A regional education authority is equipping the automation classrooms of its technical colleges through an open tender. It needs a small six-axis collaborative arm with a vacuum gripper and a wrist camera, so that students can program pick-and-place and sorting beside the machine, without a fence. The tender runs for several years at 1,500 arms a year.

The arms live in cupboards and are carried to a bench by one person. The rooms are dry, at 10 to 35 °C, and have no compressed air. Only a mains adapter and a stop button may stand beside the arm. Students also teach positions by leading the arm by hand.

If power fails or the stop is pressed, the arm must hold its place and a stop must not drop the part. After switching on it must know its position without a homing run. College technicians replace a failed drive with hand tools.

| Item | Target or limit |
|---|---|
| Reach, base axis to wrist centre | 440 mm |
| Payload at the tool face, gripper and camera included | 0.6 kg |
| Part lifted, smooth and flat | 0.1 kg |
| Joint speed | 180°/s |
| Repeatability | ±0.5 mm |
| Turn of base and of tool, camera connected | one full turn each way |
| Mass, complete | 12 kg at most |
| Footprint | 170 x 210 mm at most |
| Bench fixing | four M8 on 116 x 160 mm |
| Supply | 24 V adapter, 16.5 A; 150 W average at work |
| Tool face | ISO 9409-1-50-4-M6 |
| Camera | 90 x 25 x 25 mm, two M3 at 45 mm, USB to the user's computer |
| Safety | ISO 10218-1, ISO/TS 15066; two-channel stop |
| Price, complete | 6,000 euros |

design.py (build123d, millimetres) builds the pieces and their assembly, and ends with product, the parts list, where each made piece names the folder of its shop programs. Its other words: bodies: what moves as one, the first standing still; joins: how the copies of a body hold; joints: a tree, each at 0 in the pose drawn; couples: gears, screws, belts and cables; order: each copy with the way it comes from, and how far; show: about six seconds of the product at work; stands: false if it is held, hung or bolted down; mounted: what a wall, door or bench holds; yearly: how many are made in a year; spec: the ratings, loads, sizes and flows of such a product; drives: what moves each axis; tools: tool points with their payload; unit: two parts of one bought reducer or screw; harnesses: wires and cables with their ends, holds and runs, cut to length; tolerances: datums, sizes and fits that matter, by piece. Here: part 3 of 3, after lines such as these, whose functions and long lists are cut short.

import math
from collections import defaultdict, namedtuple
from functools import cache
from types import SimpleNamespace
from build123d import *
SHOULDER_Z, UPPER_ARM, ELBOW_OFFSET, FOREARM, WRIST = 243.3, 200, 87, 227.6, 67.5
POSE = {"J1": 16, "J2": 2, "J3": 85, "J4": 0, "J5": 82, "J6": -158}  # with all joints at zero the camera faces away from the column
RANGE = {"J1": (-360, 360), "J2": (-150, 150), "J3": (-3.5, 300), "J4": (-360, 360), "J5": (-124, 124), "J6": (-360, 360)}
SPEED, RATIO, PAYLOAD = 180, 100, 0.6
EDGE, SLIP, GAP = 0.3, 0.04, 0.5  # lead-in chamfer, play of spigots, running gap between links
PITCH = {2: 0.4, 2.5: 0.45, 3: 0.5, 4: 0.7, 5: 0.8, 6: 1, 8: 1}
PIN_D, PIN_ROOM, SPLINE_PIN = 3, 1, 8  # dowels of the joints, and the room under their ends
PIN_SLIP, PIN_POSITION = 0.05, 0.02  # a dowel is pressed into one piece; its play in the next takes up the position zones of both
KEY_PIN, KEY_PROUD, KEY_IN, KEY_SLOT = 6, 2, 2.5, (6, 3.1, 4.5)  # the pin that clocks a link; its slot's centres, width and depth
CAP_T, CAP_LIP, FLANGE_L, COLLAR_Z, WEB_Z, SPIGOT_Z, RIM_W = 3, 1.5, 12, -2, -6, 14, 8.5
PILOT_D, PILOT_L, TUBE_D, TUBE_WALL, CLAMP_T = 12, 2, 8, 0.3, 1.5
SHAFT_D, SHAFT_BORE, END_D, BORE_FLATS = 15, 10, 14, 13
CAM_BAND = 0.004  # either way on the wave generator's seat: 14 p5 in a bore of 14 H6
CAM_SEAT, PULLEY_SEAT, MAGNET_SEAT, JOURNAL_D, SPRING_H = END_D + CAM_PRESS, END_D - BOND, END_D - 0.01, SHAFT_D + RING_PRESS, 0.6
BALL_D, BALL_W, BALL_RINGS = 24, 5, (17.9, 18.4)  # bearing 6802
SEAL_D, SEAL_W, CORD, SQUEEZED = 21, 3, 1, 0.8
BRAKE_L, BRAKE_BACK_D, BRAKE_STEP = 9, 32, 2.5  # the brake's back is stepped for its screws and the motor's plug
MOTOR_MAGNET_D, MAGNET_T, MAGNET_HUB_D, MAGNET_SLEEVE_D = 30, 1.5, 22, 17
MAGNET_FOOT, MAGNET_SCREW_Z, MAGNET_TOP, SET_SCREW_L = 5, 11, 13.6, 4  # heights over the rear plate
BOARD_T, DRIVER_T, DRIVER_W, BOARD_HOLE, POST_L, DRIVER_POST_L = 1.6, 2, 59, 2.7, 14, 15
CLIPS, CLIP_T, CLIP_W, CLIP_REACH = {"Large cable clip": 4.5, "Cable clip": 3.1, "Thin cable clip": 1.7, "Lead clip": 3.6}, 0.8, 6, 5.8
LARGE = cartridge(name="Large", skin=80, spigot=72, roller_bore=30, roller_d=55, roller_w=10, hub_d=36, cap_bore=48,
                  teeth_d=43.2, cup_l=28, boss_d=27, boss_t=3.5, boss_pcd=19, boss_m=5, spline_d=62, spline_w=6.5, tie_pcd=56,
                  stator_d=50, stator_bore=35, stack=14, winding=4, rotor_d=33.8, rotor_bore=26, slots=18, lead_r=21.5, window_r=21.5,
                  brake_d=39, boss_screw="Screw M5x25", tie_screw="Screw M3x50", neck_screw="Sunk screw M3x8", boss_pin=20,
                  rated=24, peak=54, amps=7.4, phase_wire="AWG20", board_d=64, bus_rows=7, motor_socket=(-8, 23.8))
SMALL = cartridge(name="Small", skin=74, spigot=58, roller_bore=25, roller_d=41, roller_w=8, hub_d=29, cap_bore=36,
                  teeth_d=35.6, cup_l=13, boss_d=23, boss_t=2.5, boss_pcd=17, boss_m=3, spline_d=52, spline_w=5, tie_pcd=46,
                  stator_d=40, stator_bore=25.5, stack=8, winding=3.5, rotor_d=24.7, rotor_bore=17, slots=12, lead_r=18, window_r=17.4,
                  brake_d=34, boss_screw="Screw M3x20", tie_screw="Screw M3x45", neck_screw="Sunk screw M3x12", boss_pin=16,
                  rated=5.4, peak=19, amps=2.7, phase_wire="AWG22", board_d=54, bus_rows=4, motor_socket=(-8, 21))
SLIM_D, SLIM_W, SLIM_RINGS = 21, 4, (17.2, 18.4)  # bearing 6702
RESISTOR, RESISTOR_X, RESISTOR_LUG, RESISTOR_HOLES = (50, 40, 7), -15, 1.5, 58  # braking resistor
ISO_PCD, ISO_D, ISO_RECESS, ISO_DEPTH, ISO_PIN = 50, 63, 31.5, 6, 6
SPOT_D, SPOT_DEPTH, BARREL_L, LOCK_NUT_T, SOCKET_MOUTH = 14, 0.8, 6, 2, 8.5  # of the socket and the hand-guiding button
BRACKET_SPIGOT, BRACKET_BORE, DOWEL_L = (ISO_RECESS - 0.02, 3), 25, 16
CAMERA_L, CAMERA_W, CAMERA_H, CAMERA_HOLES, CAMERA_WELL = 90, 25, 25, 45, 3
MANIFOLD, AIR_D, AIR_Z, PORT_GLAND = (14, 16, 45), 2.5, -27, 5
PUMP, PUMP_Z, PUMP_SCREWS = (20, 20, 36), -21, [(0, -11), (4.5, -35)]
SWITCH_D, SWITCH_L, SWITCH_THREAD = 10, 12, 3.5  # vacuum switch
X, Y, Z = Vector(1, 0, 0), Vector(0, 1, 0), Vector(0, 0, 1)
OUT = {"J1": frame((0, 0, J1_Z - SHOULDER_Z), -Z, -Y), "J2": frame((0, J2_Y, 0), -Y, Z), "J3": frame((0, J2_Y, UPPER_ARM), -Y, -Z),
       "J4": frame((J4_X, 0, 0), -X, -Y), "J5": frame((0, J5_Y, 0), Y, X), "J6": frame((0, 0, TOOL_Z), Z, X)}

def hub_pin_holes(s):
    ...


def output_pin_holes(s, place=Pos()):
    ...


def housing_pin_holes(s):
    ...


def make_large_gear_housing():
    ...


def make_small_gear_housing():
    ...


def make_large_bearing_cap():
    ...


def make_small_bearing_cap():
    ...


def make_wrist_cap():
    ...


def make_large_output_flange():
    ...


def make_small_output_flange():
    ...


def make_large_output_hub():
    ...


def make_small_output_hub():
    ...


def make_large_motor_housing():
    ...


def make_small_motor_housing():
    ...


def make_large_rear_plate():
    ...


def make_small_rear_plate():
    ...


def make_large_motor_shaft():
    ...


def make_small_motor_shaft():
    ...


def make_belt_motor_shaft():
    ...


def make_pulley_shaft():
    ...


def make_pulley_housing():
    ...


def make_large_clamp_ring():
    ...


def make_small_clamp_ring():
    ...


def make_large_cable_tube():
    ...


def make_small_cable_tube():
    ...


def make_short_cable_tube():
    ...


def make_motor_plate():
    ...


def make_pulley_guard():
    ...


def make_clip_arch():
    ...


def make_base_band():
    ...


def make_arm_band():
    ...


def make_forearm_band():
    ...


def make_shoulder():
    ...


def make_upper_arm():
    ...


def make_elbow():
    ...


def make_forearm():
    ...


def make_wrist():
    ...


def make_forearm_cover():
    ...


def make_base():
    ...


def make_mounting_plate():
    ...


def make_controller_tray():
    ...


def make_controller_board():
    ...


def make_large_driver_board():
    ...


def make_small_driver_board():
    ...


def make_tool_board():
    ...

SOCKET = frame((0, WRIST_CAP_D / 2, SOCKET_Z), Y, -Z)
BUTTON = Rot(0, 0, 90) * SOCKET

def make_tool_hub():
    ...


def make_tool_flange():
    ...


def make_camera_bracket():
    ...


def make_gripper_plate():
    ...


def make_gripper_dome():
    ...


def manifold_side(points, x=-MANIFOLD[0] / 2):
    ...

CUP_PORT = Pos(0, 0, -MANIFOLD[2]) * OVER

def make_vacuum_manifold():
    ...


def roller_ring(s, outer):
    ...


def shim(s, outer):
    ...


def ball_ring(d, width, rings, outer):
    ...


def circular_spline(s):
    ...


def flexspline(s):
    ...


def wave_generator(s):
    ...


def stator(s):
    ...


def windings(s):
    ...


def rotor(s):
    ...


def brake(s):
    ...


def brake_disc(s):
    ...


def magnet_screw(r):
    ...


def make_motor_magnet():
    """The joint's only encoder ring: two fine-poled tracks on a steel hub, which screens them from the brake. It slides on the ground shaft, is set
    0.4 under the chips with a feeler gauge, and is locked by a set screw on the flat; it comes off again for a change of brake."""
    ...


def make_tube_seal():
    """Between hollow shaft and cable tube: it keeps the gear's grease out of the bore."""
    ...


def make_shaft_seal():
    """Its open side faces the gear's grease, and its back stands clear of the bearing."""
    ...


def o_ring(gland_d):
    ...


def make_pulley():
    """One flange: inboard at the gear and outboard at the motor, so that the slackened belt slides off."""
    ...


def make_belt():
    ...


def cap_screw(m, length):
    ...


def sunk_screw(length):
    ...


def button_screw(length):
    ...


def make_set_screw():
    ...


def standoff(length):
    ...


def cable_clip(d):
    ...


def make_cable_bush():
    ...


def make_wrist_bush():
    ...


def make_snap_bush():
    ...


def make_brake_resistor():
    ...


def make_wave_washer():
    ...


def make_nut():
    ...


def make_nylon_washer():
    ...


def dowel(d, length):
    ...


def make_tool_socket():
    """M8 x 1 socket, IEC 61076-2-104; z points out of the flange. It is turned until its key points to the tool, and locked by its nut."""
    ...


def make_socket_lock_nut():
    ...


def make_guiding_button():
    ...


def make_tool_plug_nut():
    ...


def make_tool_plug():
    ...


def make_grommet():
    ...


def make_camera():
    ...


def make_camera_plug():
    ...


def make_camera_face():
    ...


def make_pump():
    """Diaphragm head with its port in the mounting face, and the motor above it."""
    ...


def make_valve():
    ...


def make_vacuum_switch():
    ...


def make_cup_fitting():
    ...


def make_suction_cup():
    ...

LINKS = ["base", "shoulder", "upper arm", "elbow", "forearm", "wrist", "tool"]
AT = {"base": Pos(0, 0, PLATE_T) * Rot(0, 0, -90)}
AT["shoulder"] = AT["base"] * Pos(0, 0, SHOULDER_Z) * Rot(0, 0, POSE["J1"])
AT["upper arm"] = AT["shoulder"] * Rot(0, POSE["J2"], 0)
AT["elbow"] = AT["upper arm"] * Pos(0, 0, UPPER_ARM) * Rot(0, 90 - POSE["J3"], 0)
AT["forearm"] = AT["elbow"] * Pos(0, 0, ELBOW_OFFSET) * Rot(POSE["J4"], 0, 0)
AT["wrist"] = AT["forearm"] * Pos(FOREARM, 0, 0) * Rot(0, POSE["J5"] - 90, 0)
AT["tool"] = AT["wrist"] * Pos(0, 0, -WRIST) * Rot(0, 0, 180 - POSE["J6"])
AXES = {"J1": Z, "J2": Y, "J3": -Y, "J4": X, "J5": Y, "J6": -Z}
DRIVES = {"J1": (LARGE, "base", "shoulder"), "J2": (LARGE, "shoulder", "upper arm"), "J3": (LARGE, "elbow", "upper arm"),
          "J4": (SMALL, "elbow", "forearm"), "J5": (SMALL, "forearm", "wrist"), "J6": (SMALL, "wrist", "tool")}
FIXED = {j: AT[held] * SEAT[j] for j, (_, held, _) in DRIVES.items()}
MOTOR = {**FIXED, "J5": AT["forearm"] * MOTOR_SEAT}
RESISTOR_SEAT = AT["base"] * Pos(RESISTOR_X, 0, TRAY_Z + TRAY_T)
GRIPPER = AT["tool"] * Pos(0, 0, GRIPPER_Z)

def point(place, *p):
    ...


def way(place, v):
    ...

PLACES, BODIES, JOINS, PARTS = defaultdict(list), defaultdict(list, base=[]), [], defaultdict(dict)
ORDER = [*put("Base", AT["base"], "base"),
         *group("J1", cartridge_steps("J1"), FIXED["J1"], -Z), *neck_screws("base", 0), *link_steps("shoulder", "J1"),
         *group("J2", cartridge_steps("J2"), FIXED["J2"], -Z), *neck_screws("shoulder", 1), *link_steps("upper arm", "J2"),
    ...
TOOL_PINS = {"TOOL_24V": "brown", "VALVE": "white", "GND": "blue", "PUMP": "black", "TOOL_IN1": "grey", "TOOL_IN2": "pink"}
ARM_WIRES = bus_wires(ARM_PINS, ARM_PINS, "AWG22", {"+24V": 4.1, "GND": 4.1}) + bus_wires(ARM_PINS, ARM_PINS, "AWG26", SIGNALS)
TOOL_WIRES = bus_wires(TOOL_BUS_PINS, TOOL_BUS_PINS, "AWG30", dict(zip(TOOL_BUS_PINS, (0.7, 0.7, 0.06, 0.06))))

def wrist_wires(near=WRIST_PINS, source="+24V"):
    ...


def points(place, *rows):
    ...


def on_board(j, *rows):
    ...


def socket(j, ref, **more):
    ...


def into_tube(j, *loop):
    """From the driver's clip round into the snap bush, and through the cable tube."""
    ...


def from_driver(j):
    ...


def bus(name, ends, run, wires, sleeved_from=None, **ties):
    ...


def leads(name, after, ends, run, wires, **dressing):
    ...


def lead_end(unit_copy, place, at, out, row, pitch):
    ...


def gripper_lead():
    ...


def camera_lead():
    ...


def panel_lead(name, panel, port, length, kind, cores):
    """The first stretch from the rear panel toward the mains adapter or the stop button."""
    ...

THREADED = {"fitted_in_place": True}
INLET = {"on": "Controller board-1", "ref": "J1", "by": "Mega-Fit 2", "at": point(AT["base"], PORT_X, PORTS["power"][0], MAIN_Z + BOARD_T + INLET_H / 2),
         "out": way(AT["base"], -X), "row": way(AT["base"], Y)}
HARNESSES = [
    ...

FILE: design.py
    bus("J5 bus", [socket("J5", "J2"), socket("J6", "J1", **THREADED)],
        [*from_driver("J5"), 108, *points(AT["forearm"], (115, -2, 5), (107, 8, 10), (108, 40, 13), (116, 57, 15)), PARTS["J5"]["side clip"], 38, PARTS["J5"]["tail clip"],
         46, PARTS["J5"]["clip"], 165, *points(AT["forearm"], (221, 87.5, 0), (FOREARM, 78, 0)),
         *points(AT["wrist"], (0, 38, 0), (3, 30.5, -3), (9, 29, -11), (4, 31, -20), (-8, 30, -19), (-20, 25, -12), (-24, 22, 0), (-16, 25, 11)),
         "post", 50, *on_board("J6", (29.5, 8, -1), (26, -1, 4), (17, -11, 4))], wrist_wires(),
        post={"tie": PARTS["J6"]["post"], "at": on_board("J6", (23.5, 13.5, -11))[0], "along": way(MOTOR["J6"], Z), "after": PARTS["J6"]["closed"]}),
    bus("J6 bus", [socket("J6", "J5", **THREADED), {"board": "Tool board-1", "ref": "J1", "after": "Tool board-1"}],
        [*from_driver("J6"), 140, *into_tube("J6", (20, 0, 4), (15, -4, 9), (7, -3, 13), (1, -0.5, 11), (0, 0, 5)),
         *points(AT["tool"], (2, 0.5, 18), (7, 4, 17)), PARTS["J6"]["clip"], 24], TOOL_WIRES),
    leads("Tool socket leads", "Tool board-1",
          [lead_end("Tool socket-1", AT["tool"] * SOCKET, (0, 0, -BARREL_L), -Z, Y, 0.9), {"board": "Tool board-1", "ref": "J2", **THREADED}], [17],
          [(net, f"AWG26 PTFE {colour}", 0.5) for net, colour in TOOL_PINS.items()], cover="sleeve"),
    leads("Button leads", "Tool board-1",
          [lead_end("Guiding button-1", AT["tool"] * BUTTON, (0, 0, -BARREL_L - SPOT_DEPTH), -Z, Y, 2), {"board": "Tool board-1", "ref": "J3"}], [17],
          [("BUTTON", "AWG28 PTFE white", 0.001), ("GND", "AWG28 PTFE black", 0.001)]),
    leads("Resistor leads", "Controller board-1",
          [lead_end("Brake resistor-1", RESISTOR_SEAT, (RESISTOR[0] / 2, -10, 4.5), X, Y, 4), {"board": "Controller board-1", "ref": "J5"}],
          [82, *points(AT["base"], (36, -10, 11), (42, -10, 22), (41, -10, 40), (35, -10, 45))], [(net, "AWG20 PTFE white", 2.5) for net in ("+24V", "DUMP")]),
    leads("Thermostat leads", "Controller board-1",
          [lead_end("Brake resistor-1", RESISTOR_SEAT, (RESISTOR[0] / 2, 10, 4.5), X, Y, 2), {"board": "Controller board-1", "ref": "J6"}],
          [84, *points(AT["base"], (34, 19, 11), (42, 27, 20), (41, 31, 33), (35, 33, 38))], [(net, "AWG26 PTFE blue", 0.03) for net in ("STOP_FUSED", "STOP_24V")]),
    panel_lead("Supply lead", INLET, "power", 46, "2x2.5 cable", [("GND", "black", 16.5), ("VIN", "red", 16.5)]),
    panel_lead("Stop button lead", {"board": "Controller board-1", "ref": "J3"}, "terminals", 50, "4x0.25 cable",
               [("STOP_24V", "brown", 0.02), ("STOP1", "white", 0.02), ("STOP2", "green", 0.02), ("RELAY2", "yellow", 0.02)]),
    gripper_lead(), camera_lead()]


def copies(name, piece):
    return [place * piece for place in PLACES[name]]


if __name__ == "__main__":
    assembly = Compound(children=[
        *copies("Mounting plate", make_mounting_plate()),  # Mounting plate
        *copies("Base", make_base()),  # Base
        *copies("Controller tray", make_controller_tray()),  # Controller tray
        *copies("Controller board", make_controller_board()),  # Controller board
        *copies("Brake resistor", make_brake_resistor()),  # Brake resistor
        *copies("Shoulder", make_shoulder()),  # Shoulder
        *copies("Upper arm", make_upper_arm()),  # Upper arm
        *copies("Elbow", make_elbow()),  # Elbow
        *copies("Forearm", make_forearm()),  # Forearm
        *copies("Forearm cover", make_forearm_cover()),  # Forearm cover
        *copies("Wrist", make_wrist()),  # Wrist

        *copies("Base band", make_base_band()),  # Base band
        *copies("Shoulder band", make_arm_band()),  # Shoulder band
        *copies("Elbow band", make_arm_band()),  # Elbow band
        *copies("Forearm band", make_forearm_band()),  # Forearm band
        *copies("Large gear housing", make_large_gear_housing()),  # Large gear housing
        *copies("Large bearing cap", make_large_bearing_cap()),  # Large bearing cap
        *copies("Large output flange", make_large_output_flange()),  # Large output flange
        *copies("Large output hub", make_large_output_hub()),  # Large output hub
        *copies("Large clamp ring", make_large_clamp_ring()),  # Large clamp ring
        *copies("Large cable tube", make_large_cable_tube()),  # Large cable tube
        *copies("Large motor housing", make_large_motor_housing()),  # Large motor housing
        *copies("Large motor shaft", make_large_motor_shaft()),  # Large motor shaft
        *copies("Large rear plate", make_large_rear_plate()),  # Large rear plate
        *copies("Large roller bearing outer ring", roller_ring(LARGE, outer=True)),  # Large roller bearing outer ring
        *copies("Large roller bearing inner ring", roller_ring(LARGE, outer=False)),  # Large roller bearing inner ring
        *copies("Large outer shim", shim(LARGE, outer=True)),  # Large outer shim
        *copies("Large inner shim", shim(LARGE, outer=False)),  # Large inner shim
        *copies("Large circular spline", circular_spline(LARGE)),  # Large circular spline
        *copies("Large flexspline", flexspline(LARGE)),  # Large flexspline
        *copies("Large wave generator", wave_generator(LARGE)),  # Large wave generator
        *copies("Large stator", stator(LARGE)),  # Large stator
        *copies("Large windings", windings(LARGE)),  # Large windings
        *copies("Large rotor", rotor(LARGE)),  # Large rotor
        *copies("Large brake", brake(LARGE)),  # Large brake
        *copies("Large brake disc", brake_disc(LARGE)),  # Large brake disc
        *copies("Large O-ring", o_ring(LARGE.gland_d)),  # Large O-ring
        *copies("Small gear housing", make_small_gear_housing()),  # Small gear housing
        *copies("Small bearing cap", make_small_bearing_cap()),  # Small bearing cap
        *copies("Small output flange", make_small_output_flange()),  # Small output flange
        *copies("Small output hub", make_small_output_hub()),  # Small output hub
        *copies("Small clamp ring", make_small_clamp_ring()),  # Small clamp ring
        *copies("Small cable tube", make_small_cable_tube()),  # Small cable tube
        *copies("Small motor housing", make_small_motor_housing()),  # Small motor housing
        *copies("Small motor shaft", make_small_motor_shaft()),  # Small motor shaft
        *copies("Small rear plate", make_small_rear_plate()),  # Small rear plate
        *copies("Small roller bearing outer ring", roller_ring(SMALL, outer=True)),  # Small roller bearing outer ring
        *copies("Small roller bearing inner ring", roller_ring(SMALL, outer=False)),  # Small roller bearing inner ring
        *copies("Small outer shim", shim(SMALL, outer=True)),  # Small outer shim
        *copies("Small inner shim", shim(SMALL, outer=False)),  # Small inner shim
        *copies("Small circular spline", circular_spline(SMALL)),  # Small circular spline
        *copies("Small flexspline", flexspline(SMALL)),  # Small flexspline
        *copies("Small wave generator", wave_generator(SMALL)),  # Small wave generator
        *copies("Small stator", stator(SMALL)),  # Small stator
        *copies("Small windings", windings(SMALL)),  # Small windings
        *copies("Small rotor", rotor(SMALL)),  # Small rotor
        *copies("Small brake", brake(SMALL)),  # Small brake
        *copies("Small brake disc", brake_disc(SMALL)),  # Small brake disc
        *copies("Small O-ring", o_ring(SMALL.gland_d)),  # Small O-ring
        *copies("Motor bearing outer ring", ball_ring(BALL_D, BALL_W, BALL_RINGS, outer=True)),  # Motor bearing outer ring
        *copies("Motor bearing inner ring", ball_ring(BALL_D, BALL_W, BALL_RINGS, outer=False)),  # Motor bearing inner ring
        *copies("Pulley bearing outer ring", ball_ring(SLIM_D, SLIM_W, SLIM_RINGS, outer=True)),  # Pulley bearing outer ring
        *copies("Pulley bearing inner ring", ball_ring(SLIM_D, SLIM_W, SLIM_RINGS, outer=False)),  # Pulley bearing inner ring
        *copies("White wrist cap", make_wrist_cap()),  # White wrist cap
        *copies("Wrist cap", make_wrist_cap()),  # Wrist cap
        *copies("Shaft seal", make_shaft_seal()),  # Shaft seal
        *copies("Motor magnet", make_motor_magnet()),  # Motor magnet
        *copies("Tube seal", make_tube_seal()),  # Tube seal
        *copies("Snap bush", make_snap_bush()),  # Snap bush
        *copies("Large driver board", make_large_driver_board()),  # Large driver board
        *copies("Small driver board", make_small_driver_board()),  # Small driver board
        *copies("Clip arch", make_clip_arch()),  # Clip arch
        *copies("Short cable tube", make_short_cable_tube()),  # Short cable tube
        *copies("Belt motor shaft", make_belt_motor_shaft()),  # Belt motor shaft
        *copies("Motor plate", make_motor_plate()),  # Motor plate
        *copies("Pulley shaft", make_pulley_shaft()),  # Pulley shaft
        *copies("Pulley housing", make_pulley_housing()),  # Pulley housing
        *copies("Pulley", make_pulley()),  # Pulley
        *copies("Belt", make_belt()),  # Belt
        *copies("Pulley guard", make_pulley_guard()),  # Pulley guard
        *copies("Tool hub", make_tool_hub()),  # Tool hub
        *copies("Tool flange", make_tool_flange()),  # Tool flange
        *copies("Tool board", make_tool_board()),  # Tool board
        *copies("Tool socket", make_tool_socket()),  # Tool socket
        *copies("Socket lock nut", make_socket_lock_nut()),  # Socket lock nut
        *copies("Guiding button", make_guiding_button()),  # Guiding button
        *copies("Tool plug nut", make_tool_plug_nut()),  # Tool plug nut
        *copies("Tool plug", make_tool_plug()),  # Tool plug
        *copies("Camera bracket", make_camera_bracket()),  # Camera bracket
        *copies("Camera", make_camera()),  # Camera
        *copies("Camera face", make_camera_face()),  # Camera face
        *copies("Gripper plate", make_gripper_plate()),  # Gripper plate
        *copies("Gripper dome", make_gripper_dome()),  # Gripper dome
        *copies("Vacuum manifold", make_vacuum_manifold()),  # Vacuum manifold
        *copies("Pump", make_pump()),  # Pump
        *copies("Valve", make_valve()),  # Valve
        *copies("Vacuum switch", make_vacuum_switch()),  # Vacuum switch
        *copies("Cup fitting", make_cup_fitting()),  # Cup fitting
        *copies("Suction cup", make_suction_cup()),  # Suction cup
        *copies("Grommet", make_grommet()),  # Grommet
        *copies("Dowel", dowel(ISO_PIN, DOWEL_L)),  # Dowel
        *copies("Dowel 3x6", dowel(PIN_D, KEY_PIN)),  # Dowel 3x6
        *copies("Dowel 3x8", dowel(PIN_D, SPLINE_PIN)),  # Dowel 3x8
        *copies("Dowel 3x16", dowel(PIN_D, SMALL.boss_pin)),  # Dowel 3x16
        *copies("Dowel 3x20", dowel(PIN_D, LARGE.boss_pin)),  # Dowel 3x20
        *copies("Standoff", standoff(POST_L)),  # Standoff
        *copies("Driver standoff", standoff(DRIVER_POST_L)),  # Driver standoff
        *copies("Large cable clip", cable_clip(CLIPS["Large cable clip"])),  # Large cable clip
        *copies("Cable clip", cable_clip(CLIPS["Cable clip"])),  # Cable clip
        *copies("Thin cable clip", cable_clip(CLIPS["Thin cable clip"])),  # Thin cable clip
        *copies("Lead clip", cable_clip(CLIPS["Lead clip"])),  # Lead clip
        *copies("Cable bush", make_cable_bush()),  # Cable bush
        *copies("Wrist bush", make_wrist_bush()),  # Wrist bush
        *copies("Wave washer", make_wave_washer()),  # Wave washer
        *copies("Port O-ring", o_ring(PORT_GLAND)),  # Port O-ring
        *copies("Camera plug", make_camera_plug()),  # Camera plug
        *copies("Nut M2.5", make_nut()),  # Nut M2.5
        *copies("Nylon washer", make_nylon_washer()),  # Nylon washer
        *copies("Set screw M2x4", make_set_screw()),  # Set screw M2x4
        *copies("Screw M2x10", cap_screw(2, 10)),  # Screw M2x10
        *copies("Screw M2.5x6", cap_screw(2.5, 6)),  # Screw M2.5x6
        *copies("Screw M2.5x8", cap_screw(2.5, 8)),  # Screw M2.5x8
        *copies("Screw M3x12", cap_screw(3, 12)),  # Screw M3x12
        *copies("Screw M2.5x20", cap_screw(2.5, 20)),  # Screw M2.5x20
        *copies("Screw M3x16", cap_screw(3, 16)),  # Screw M3x16
        *copies("Screw M3x20", cap_screw(3, 20)),  # Screw M3x20
        *copies("Screw M3x35", cap_screw(3, 35)),  # Screw M3x35
        *copies("Screw M3x45", cap_screw(3, 45)),  # Screw M3x45
        *copies("Screw M3x50", cap_screw(3, 50)),  # Screw M3x50
        *copies("Screw M4x10", cap_screw(4, 10)),  # Screw M4x10
        *copies("Screw M5x25", cap_screw(5, 25)),  # Screw M5x25
        *copies("Screw M5x14", cap_screw(5, 14)),  # Screw M5x14
        *copies("Screw M6x20", cap_screw(6, 20)),  # Screw M6x20
        *copies("Sunk screw M3x8", sunk_screw(8)),  # Sunk screw M3x8
        *copies("Sunk screw M3x12", sunk_screw(12)),  # Sunk screw M3x12
        *copies("Button screw M3x5", button_screw(5)),  # Button screw M3x5
        *copies("Button screw M3x8", button_screw(8)),  # Button screw M3x8
    ])


# ---- Pieces and their data
def made(name, material, finish, folder=None):
    return {name: {"folder": folder or name.lower().replace(" ", "_"), "material": material, "finish": finish}}


def unit(bought, *parts):
    """The parts of one bought unit: name, material, finish, grams and threads."""
    return {name: {"bought": bought, "material": material, "finish": finish, "grams": grams, **({"threads": threads} if threads else {})}
            for name, material, finish, grams, *threads in parts}


def thread(place, m, length, male=False):
    return {"male": male, "d": m, "pitch": PITCH[m], "from": point(place, 0, 0, 0), "to": point(place, 0, 0, -length)}


BAR, SHEET, CAST, SHAFT_STEEL, STAINLESS = "aluminium 6061-T6", "aluminium 5052-H32", "aluminium A356", "steel C45", "stainless steel 304"
WHITE_PAINT, WHITE, GREY = "#f2f2f0 paint", "#f2f2f0 plastic", "#9a9da3 plastic"


def cartridge_pieces(s, gear, motor, brake_torque, grams):
    # Gear sets and brakes are made to order for the hollow shaft; the circular spline is 2 mm wider than stock, so that its screws clear the stator
    n, g = s.name, iter(grams)
    turned_parts = [made(f"{n} {part}", BAR, "aluminium") for part in ("gear housing", "bearing cap", "output flange", "motor housing", "rear plate")]
    return [*turned_parts, made(f"{n} output hub", "aluminium 7075-T6", "aluminium"), made(f"{n} motor shaft", SHAFT_STEEL, "blackened steel"),
            made(f"{n} clamp ring", STAINLESS, "stainless steel"), made(f"{n} cable tube", STAINLESS, "stainless steel"),
            {f"{n} O-ring": {"bought": f"ORING {s.gland_d - 2 * CORD}x{CORD}"}},
            unit(f"crossed roller bearing {s.roller_bore} x {s.roller_d} x {s.roller_w}, sealed",
                 (f"{n} roller bearing outer ring", "bearing steel", "bright steel", next(g)),
                 (f"{n} roller bearing inner ring", "bearing steel", "bright steel", next(g))),
            *[unit(f"shim ring {bore} x {d}, picked from 0.06 to 0.2 in steps of 0.02", (f"{n} {side} shim", "spring steel", "bright steel", next(g)))
              for side, bore, d in (("outer", s.cap_bore, s.roller_d), ("inner", s.roller_bore, s.hub_d))],
            unit(f"strain wave reducer, {gear}, {RATIO} to 1, {s.rated} N m, bore {END_D} H6, made to order", (f"{n} circular spline", "ductile iron", "grey steel", next(g)),
                 (f"{n} flexspline", "alloy steel", "bright steel", next(g)), (f"{n} wave generator", "bearing steel", "bright steel", next(g))),
            unit(f"frameless torque motor {s.stator_d} x {s.stack}, bore {s.rotor_bore}, {motor}", (f"{n} stator", "laminated silicon steel", "steel", next(g)),
                 (f"{n} windings", "copper, potted", "copper", next(g)), (f"{n} rotor", "steel ring with neodymium magnets", "nickel", next(g))),
            unit(f"spring-applied brake {brake_torque} N m, 24 V 3 W, bore {END_D}, {s.brake_d} x {BRAKE_L}, made to order",
                 (f"{n} brake", "steel", "blackened steel", next(g)), (f"{n} brake disc", "steel with friction lining", "grey steel", next(g)))]


CAP_SCREWS = [(2, 10), (2.5, 6), (2.5, 8), (2.5, 20), (3, 12), (3, 16), (3, 20), (3, 35), (3, 45), (3, 50), (4, 10), (5, 14), (5, 25), (6, 20)]
PIECES = [*[made(link.capitalize(), CAST, WHITE_PAINT) for link in LINKS[:-1]],
          made("Mounting plate", BAR, "aluminium"), made("Controller tray", SHEET, "aluminium"), made("Forearm cover", "ABS", WHITE),
          made("Base band", "silicone", GREY), made("Shoulder band", "silicone", GREY, "arm_band"),
          made("Elbow band", "silicone", WHITE, "arm_band"), made("Forearm band", "silicone", GREY),
          *cartridge_pieces(LARGE, "hollow cup set 17", "0.42 N m, wound for 24 V, 7.4 A, 3200 rpm", 0.32, (71, 49, 0.44, 0.24, 75, 30, 45, 69, 43, 49, 50, 5)),
          *cartridge_pieces(SMALL, "hollow short cup set 14", "0.1 N m, 24 V, 2.7 A, 5000 rpm", 0.14, (29, 21, 0.23, 0.13, 40, 13, 22, 30, 30, 22, 36, 3)),
          made("Wrist cap", BAR, "aluminium"), made("White wrist cap", BAR, WHITE_PAINT), made("Short cable tube", STAINLESS, "stainless steel"),
          made("Belt motor shaft", SHAFT_STEEL, "blackened steel"), made("Pulley shaft", SHAFT_STEEL, "blackened steel"), made("Pulley housing", BAR, "aluminium"),
          made("Motor plate", BAR, "aluminium"), made("Pulley guard", SHEET, "aluminium"), made("Tool hub", BAR, "aluminium"), made("Tool flange", BAR, "aluminium"),
          made("Camera bracket", BAR, "#55575c paint"), made("Gripper plate", SHEET, WHITE_PAINT),
          made("Gripper dome", "ABS", WHITE), made("Vacuum manifold", BAR, "aluminium"), made("Clip arch", SHEET, "aluminium"),
          *[made(f"{name} board", "FR4", "green") for name in ("Controller", "Large driver", "Small driver", "Tool")],
          {f"Screw M{m}x{length}": {"bought": f"ISO4762 M{m}x{length}"} for m, length in CAP_SCREWS},
          {f"Sunk screw M3x{length}": {"bought": f"ISO10642 M3x{length}"} for length in (8, 12)},
          {f"Button screw M3x{length}": {"bought": f"ISO7380 M3x{length}", "finish": "stainless steel"} for length in (5, 8)},
          {f"Motor bearing {part} ring": {"bought": "BEARING 6802"} for part in ("outer", "inner")},
          {"Nylon washer": {"bought": "NYLON M2.5"}, "Dowel": {"bought": f"ISO2338 {ISO_PIN}x{DOWEL_L}"}},
          {f"Dowel {PIN_D}x{length}": {"bought": f"ISO2338 {PIN_D}x{length}"} for length in (KEY_PIN, SPLINE_PIN, SMALL.boss_pin, LARGE.boss_pin)},
          unit("ball bearing 6702-2RS, clearance C3, 15 x 21 x 4", ("Pulley bearing outer ring", "bearing steel", "bright steel", 2),
               ("Pulley bearing inner ring", "bearing steel", "bright steel", 1.5)),
          {"Set screw M2x4": {"bought": f"ISO4026 M2x{SET_SCREW_L}"}},
          {"Nut M2.5": {"bought": "ISO4032 M2.5"}, "Port O-ring": {"bought": f"ORING {PORT_GLAND - 2 * CORD}x{CORD}"}},
          unit("wave spring washer for bearing 6802, 23.6 x 19.6 x 0.3, 35 N", ("Wave washer", "spring steel", "blackened steel", 0.3)),
          unit("angled USB-C plug of the camera's lead", ("Camera plug", "PA6", "black plastic", 3)),
          unit("shaft seal 15 x 21 x 3, NBR", ("Shaft seal", "rubber NBR", "black rubber", 1)),
          unit("PTFE rotary lip seal 8 x 11 x 2.5 in a rubber case", ("Tube seal", "rubber FKM", "black rubber", 0.2)),
          unit("nonius encoder magnet ring 30, axial, 32 and 31 pole pairs, on a steel hub, bore 14 H6",
               ("Motor magnet", "steel with a bonded ferrite face", "blackened steel", 12, thread(magnet_screw(MAGNET_HUB_D / 2), 2, (MAGNET_HUB_D - END_D) / 2))),
          unit("flat aluminium-housed braking resistor 3.9 ohm, 65 x 40 x 7, for pulses of 200 J, with a thermostat that opens at 100 C",
               ("Brake resistor", "aluminium", "aluminium", 36)),
          unit("timing pulley GT2, 40 teeth, 4 mm belt, one flange, bore 14 with two flats", ("Pulley", "aluminium", "aluminium", 6)),
          unit("timing belt round-tooth 2 mm, 4 wide, endless, 254 long, 127 teeth", ("Belt", "rubber CR", "black rubber", 1.5)),
          *[unit(f"hexagon standoff M2.5 x {length}, male and female", (name, "brass", "brass", grams, thread(Pos(), 2.5, 4, True), thread(Pos(0, 0, length), 2.5, 6)))
            for name, length, grams in (("Standoff", POST_L, 1.5), ("Driver standoff", DRIVER_POST_L, 1.6))],
          *[unit(f"nylon P-clip for a {d} mm bundle", (name, "PA6", "translucent white", 0.15)) for name, d in CLIPS.items()],
          unit("nylon snap bush for a 9.5 mm hole, bore 7", ("Snap bush", "PA6", "black plastic", 0.2)),
          unit("nylon flanged bush for a 12 mm hole, bore 7, flared", ("Cable bush", "PA6", "black plastic", 0.4)),
          unit("short nylon flanged bush for a 12 mm hole, bore 7, flared", ("Wrist bush", "PA6", "black plastic", 0.2)),
          unit("M8 panel socket, 6 poles, 30 V 1.5 A, positionable",
               ("Tool socket", "brass", "nickel", 4, thread(Pos(0, 0, LOCK_NUT_T), 8, BARREL_L + LOCK_NUT_T, True), thread(Pos(0, 0, SOCKET_MOUTH), 8, 5.7))),
          unit("thin panel nut M8x1, hexagon 11, 2 thick", ("Socket lock nut", "brass", "nickel", 0.9, thread(Pos(0, 0, LOCK_NUT_T), 8, LOCK_NUT_T))),
          unit("M8 angled plug, 6 poles, 30 V 1.5 A",
               ("Tool plug nut", "brass", "nickel", 4, thread(Pos(0, 0, SOCKET_MOUTH), 8, 5, True)), ("Tool plug", "PA6", "black plastic", 3)),
          unit("sealed push button M8x1, momentary, with leads", ("Guiding button", "aluminium", "black paint", 1.5, thread(Pos(), 8, BARREL_L, True))),
          unit("miniature vacuum switch, closes at -20 kPa, M5 with bonded sealing washer",
               ("Vacuum switch", "brass", "nickel", 6, thread(Pos(), 5, SWITCH_THREAD, True))),
          unit("rubber grommet for a 7 mm hole and 3.6 mm cable", ("Grommet", "rubber", "black rubber", 0.4)),
          unit("stereo depth camera, USB, 5 V 2 W", ("Camera", "aluminium", "black paint", 64, *[thread(Pos(0, y * CAMERA_HOLES / 2), 3, 5) for y in (-1, 1)]),
               ("Camera face", "aluminium", "aluminium", 8)),
          unit("diaphragm vacuum pump 24 V 3 W, -40 kPa, manifold mount",
               ("Pump", "PA6-GF30", "dark grey plastic", 35, *[thread(p, 2.5, 6.8) for p in manifold_side(PUMP_SCREWS, MANIFOLD[0] / 2)])),
          unit("solenoid vent valve 24 V 1 W, manifold mount", ("Valve", "PA6-GF30", "black plastic", 12)),
          unit("silicone suction cup 15 mm with one fold, on an M5 nipple with bonded sealing washer, 6 N",
               ("Cup fitting", "brass", "nickel", 2.2, thread(Pos(), 5, 5, True)), ("Suction cup", "silicone rubber", "translucent white", 0.6))]


def hinge(name, on, moves, place, axis, **more):
    return {"name": name, "type": "hinge", "on": on, "moves": moves, "at": point(place, 0, 0, 0), "axis": axis, **more}


AXIS = {j: way(AT[link], AXES[j]) for j, link in zip(AXES, LINKS[1:])}
INPUT = {j: "J5 input" if j == "J5" else f"{j} rotor" for j in AXES}


def reach_to(turn_by, radius, height, roll=0, twist=0):
    """Joint moves that hold the tool plumb with the wrist's centre so far out and so high above J2."""
    lower, span = math.hypot(FOREARM, ELBOW_OFFSET), math.hypot(radius, height)
    j2 = math.degrees(math.atan2(radius, height) - math.acos((UPPER_ARM ** 2 + span ** 2 - lower ** 2) / (2 * UPPER_ARM * span)))
    j3 = math.degrees(math.acos((UPPER_ARM ** 2 + lower ** 2 - span ** 2) / (2 * UPPER_ARM * lower)) - math.atan2(ELBOW_OFFSET, FOREARM))
    return {"J1": turn_by, "J2": round(j2 - POSE["J2"]), "J3": round(j3 - POSE["J3"]), "J4": roll, "J5": round(j3 - j2 - POSE["J5"]), "J6": twist}


def pinned(name, face, pilot, holes):
    """Dowel holes, placed from the face that the piece seats on and from its pilot."""
    return {name: {"datums": [face, pilot],
                   "features": [{"at": point(p, 0, 0, -1), "d": holes.d, "size": "H7", "position": PIN_POSITION} for p in holes.places]}}


def pinned_output(name, s, place=Pos()):
    return pinned(name, point(place, s.hub_d / 2 - 1, 0, CAP_LIP), point(place, PILOT_D / 2, 0, 0), output_pin_holes(s, place))


def cam_seat(name, s):
    return {name: {"features": [{"at": [0, CAM_SEAT / 2, s.gear_z - 1], "d": CAM_SEAT, "size": [-CAM_BAND, CAM_BAND]}]}}


def cartridge_tolerances(s):
    return {**pinned(f"{s.name} gear housing", [0, s.spline_d / 2 - GAP, s.spline_z], [0, 0, s.spline_z + 1], housing_pin_holes(s)),
            **pinned(f"{s.name} output hub", [s.roller_bore / 2 - 1, 0, CAP_LIP], [PILOT_D / 2, 0, 0], hub_pin_holes(s)),
            **pinned_output(f"{s.name} output flange", s), **cam_seat(f"{s.name} motor shaft", s)}


product = {
    "name": "Six-axis collaborative arm with vacuum gripper and wrist camera",
    "yearly": 1500,
    "pieces": {name: data for entry in PIECES for name, data in entry.items()},
    "bodies": dict(BODIES),
    # glue on round metal seats is retaining compound; screws into metal also get medium threadlocker, which isn't listed
    # the six screws that clamp ABS go in dry instead, with a nylon patch on the thread
    "joins": JOINS,
    "joints": [*[hinge(j, on, moves, FIXED[j], AXIS[j], range=[end - POSE[j] for end in RANGE[j]]) for j, on, moves in zip(AXES, LINKS, LINKS[1:])],
               *[hinge(INPUT[j], DRIVES[j][1], INPUT[j], FIXED[j], AXIS[j]) for j in AXES], hinge("J5 rotor", "forearm", "J5 rotor", MOTOR["J5"], AXIS["J5"])],
    "couples": [*[{"follows": INPUT[j], "drive": j, "ratio": RATIO if j == "J3" else -RATIO,
                   "between": [PARTS[j]["wave generator"], PARTS[j]["flexspline"]], "unit": True} for j in AXES],
                {"follows": "J5 rotor", "drive": "J5 input", "between": ["Pulley-2", "Pulley-1"], "belt": "Belt-1"}],
    "drives": [{"joint": j, "by": [PARTS[j]["stator"], PARTS[j]["rotor"]], "rated": s.rated, "peak": s.peak - (j == "J5"), "speed": SPEED, "brake": True}
               for j, (s, _, _) in DRIVES.items()],
    "tools": [{"on": "Tool flange-1", "at": point(AT["tool"], 0, 0, 0), "payload_kg": PAYLOAD}],
    "tolerances": {**cartridge_tolerances(LARGE), **cartridge_tolerances(SMALL), **pinned_output("Tool hub", SMALL), **pinned_output("Wrist", SMALL, OUT["J5"]),
                   **cam_seat("Pulley shaft", SMALL)},
    "harnesses": HARNESSES,
    "order": ORDER,
    "show": [{"move": reach_to(-25, 270, -20), "seconds": 1.2}, {"move": reach_to(-25, 250, 180), "seconds": 0.8},
             {"move": reach_to(65, 250, 180, twist=90), "seconds": 1.2}, {"move": reach_to(65, 320, -20, twist=90), "seconds": 1},
             {"move": {"J1": 20, "J2": -15, "J3": 35, "J4": 90, "J5": -130, "J6": 0}, "seconds": 1.6}, {"move": dict.fromkeys(AXES, 0), "seconds": 1.2}],
    "stands": False,
    "mounted": ["Mounting plate-1"],
    "spec": {"grams": 8400, "volts": 24, "watts": 150, "mates": [["Tool flange-1", "PCD 50"]],
             "flows": [{"of": "air", "bar": 0.4, "in": point(GRIPPER * CUP_PORT, 0, 0, 6), "out": point(GRIPPER, MANIFOLD[0] / 2 + 3, 0, AIR_Z), "bore": 2}]},
}
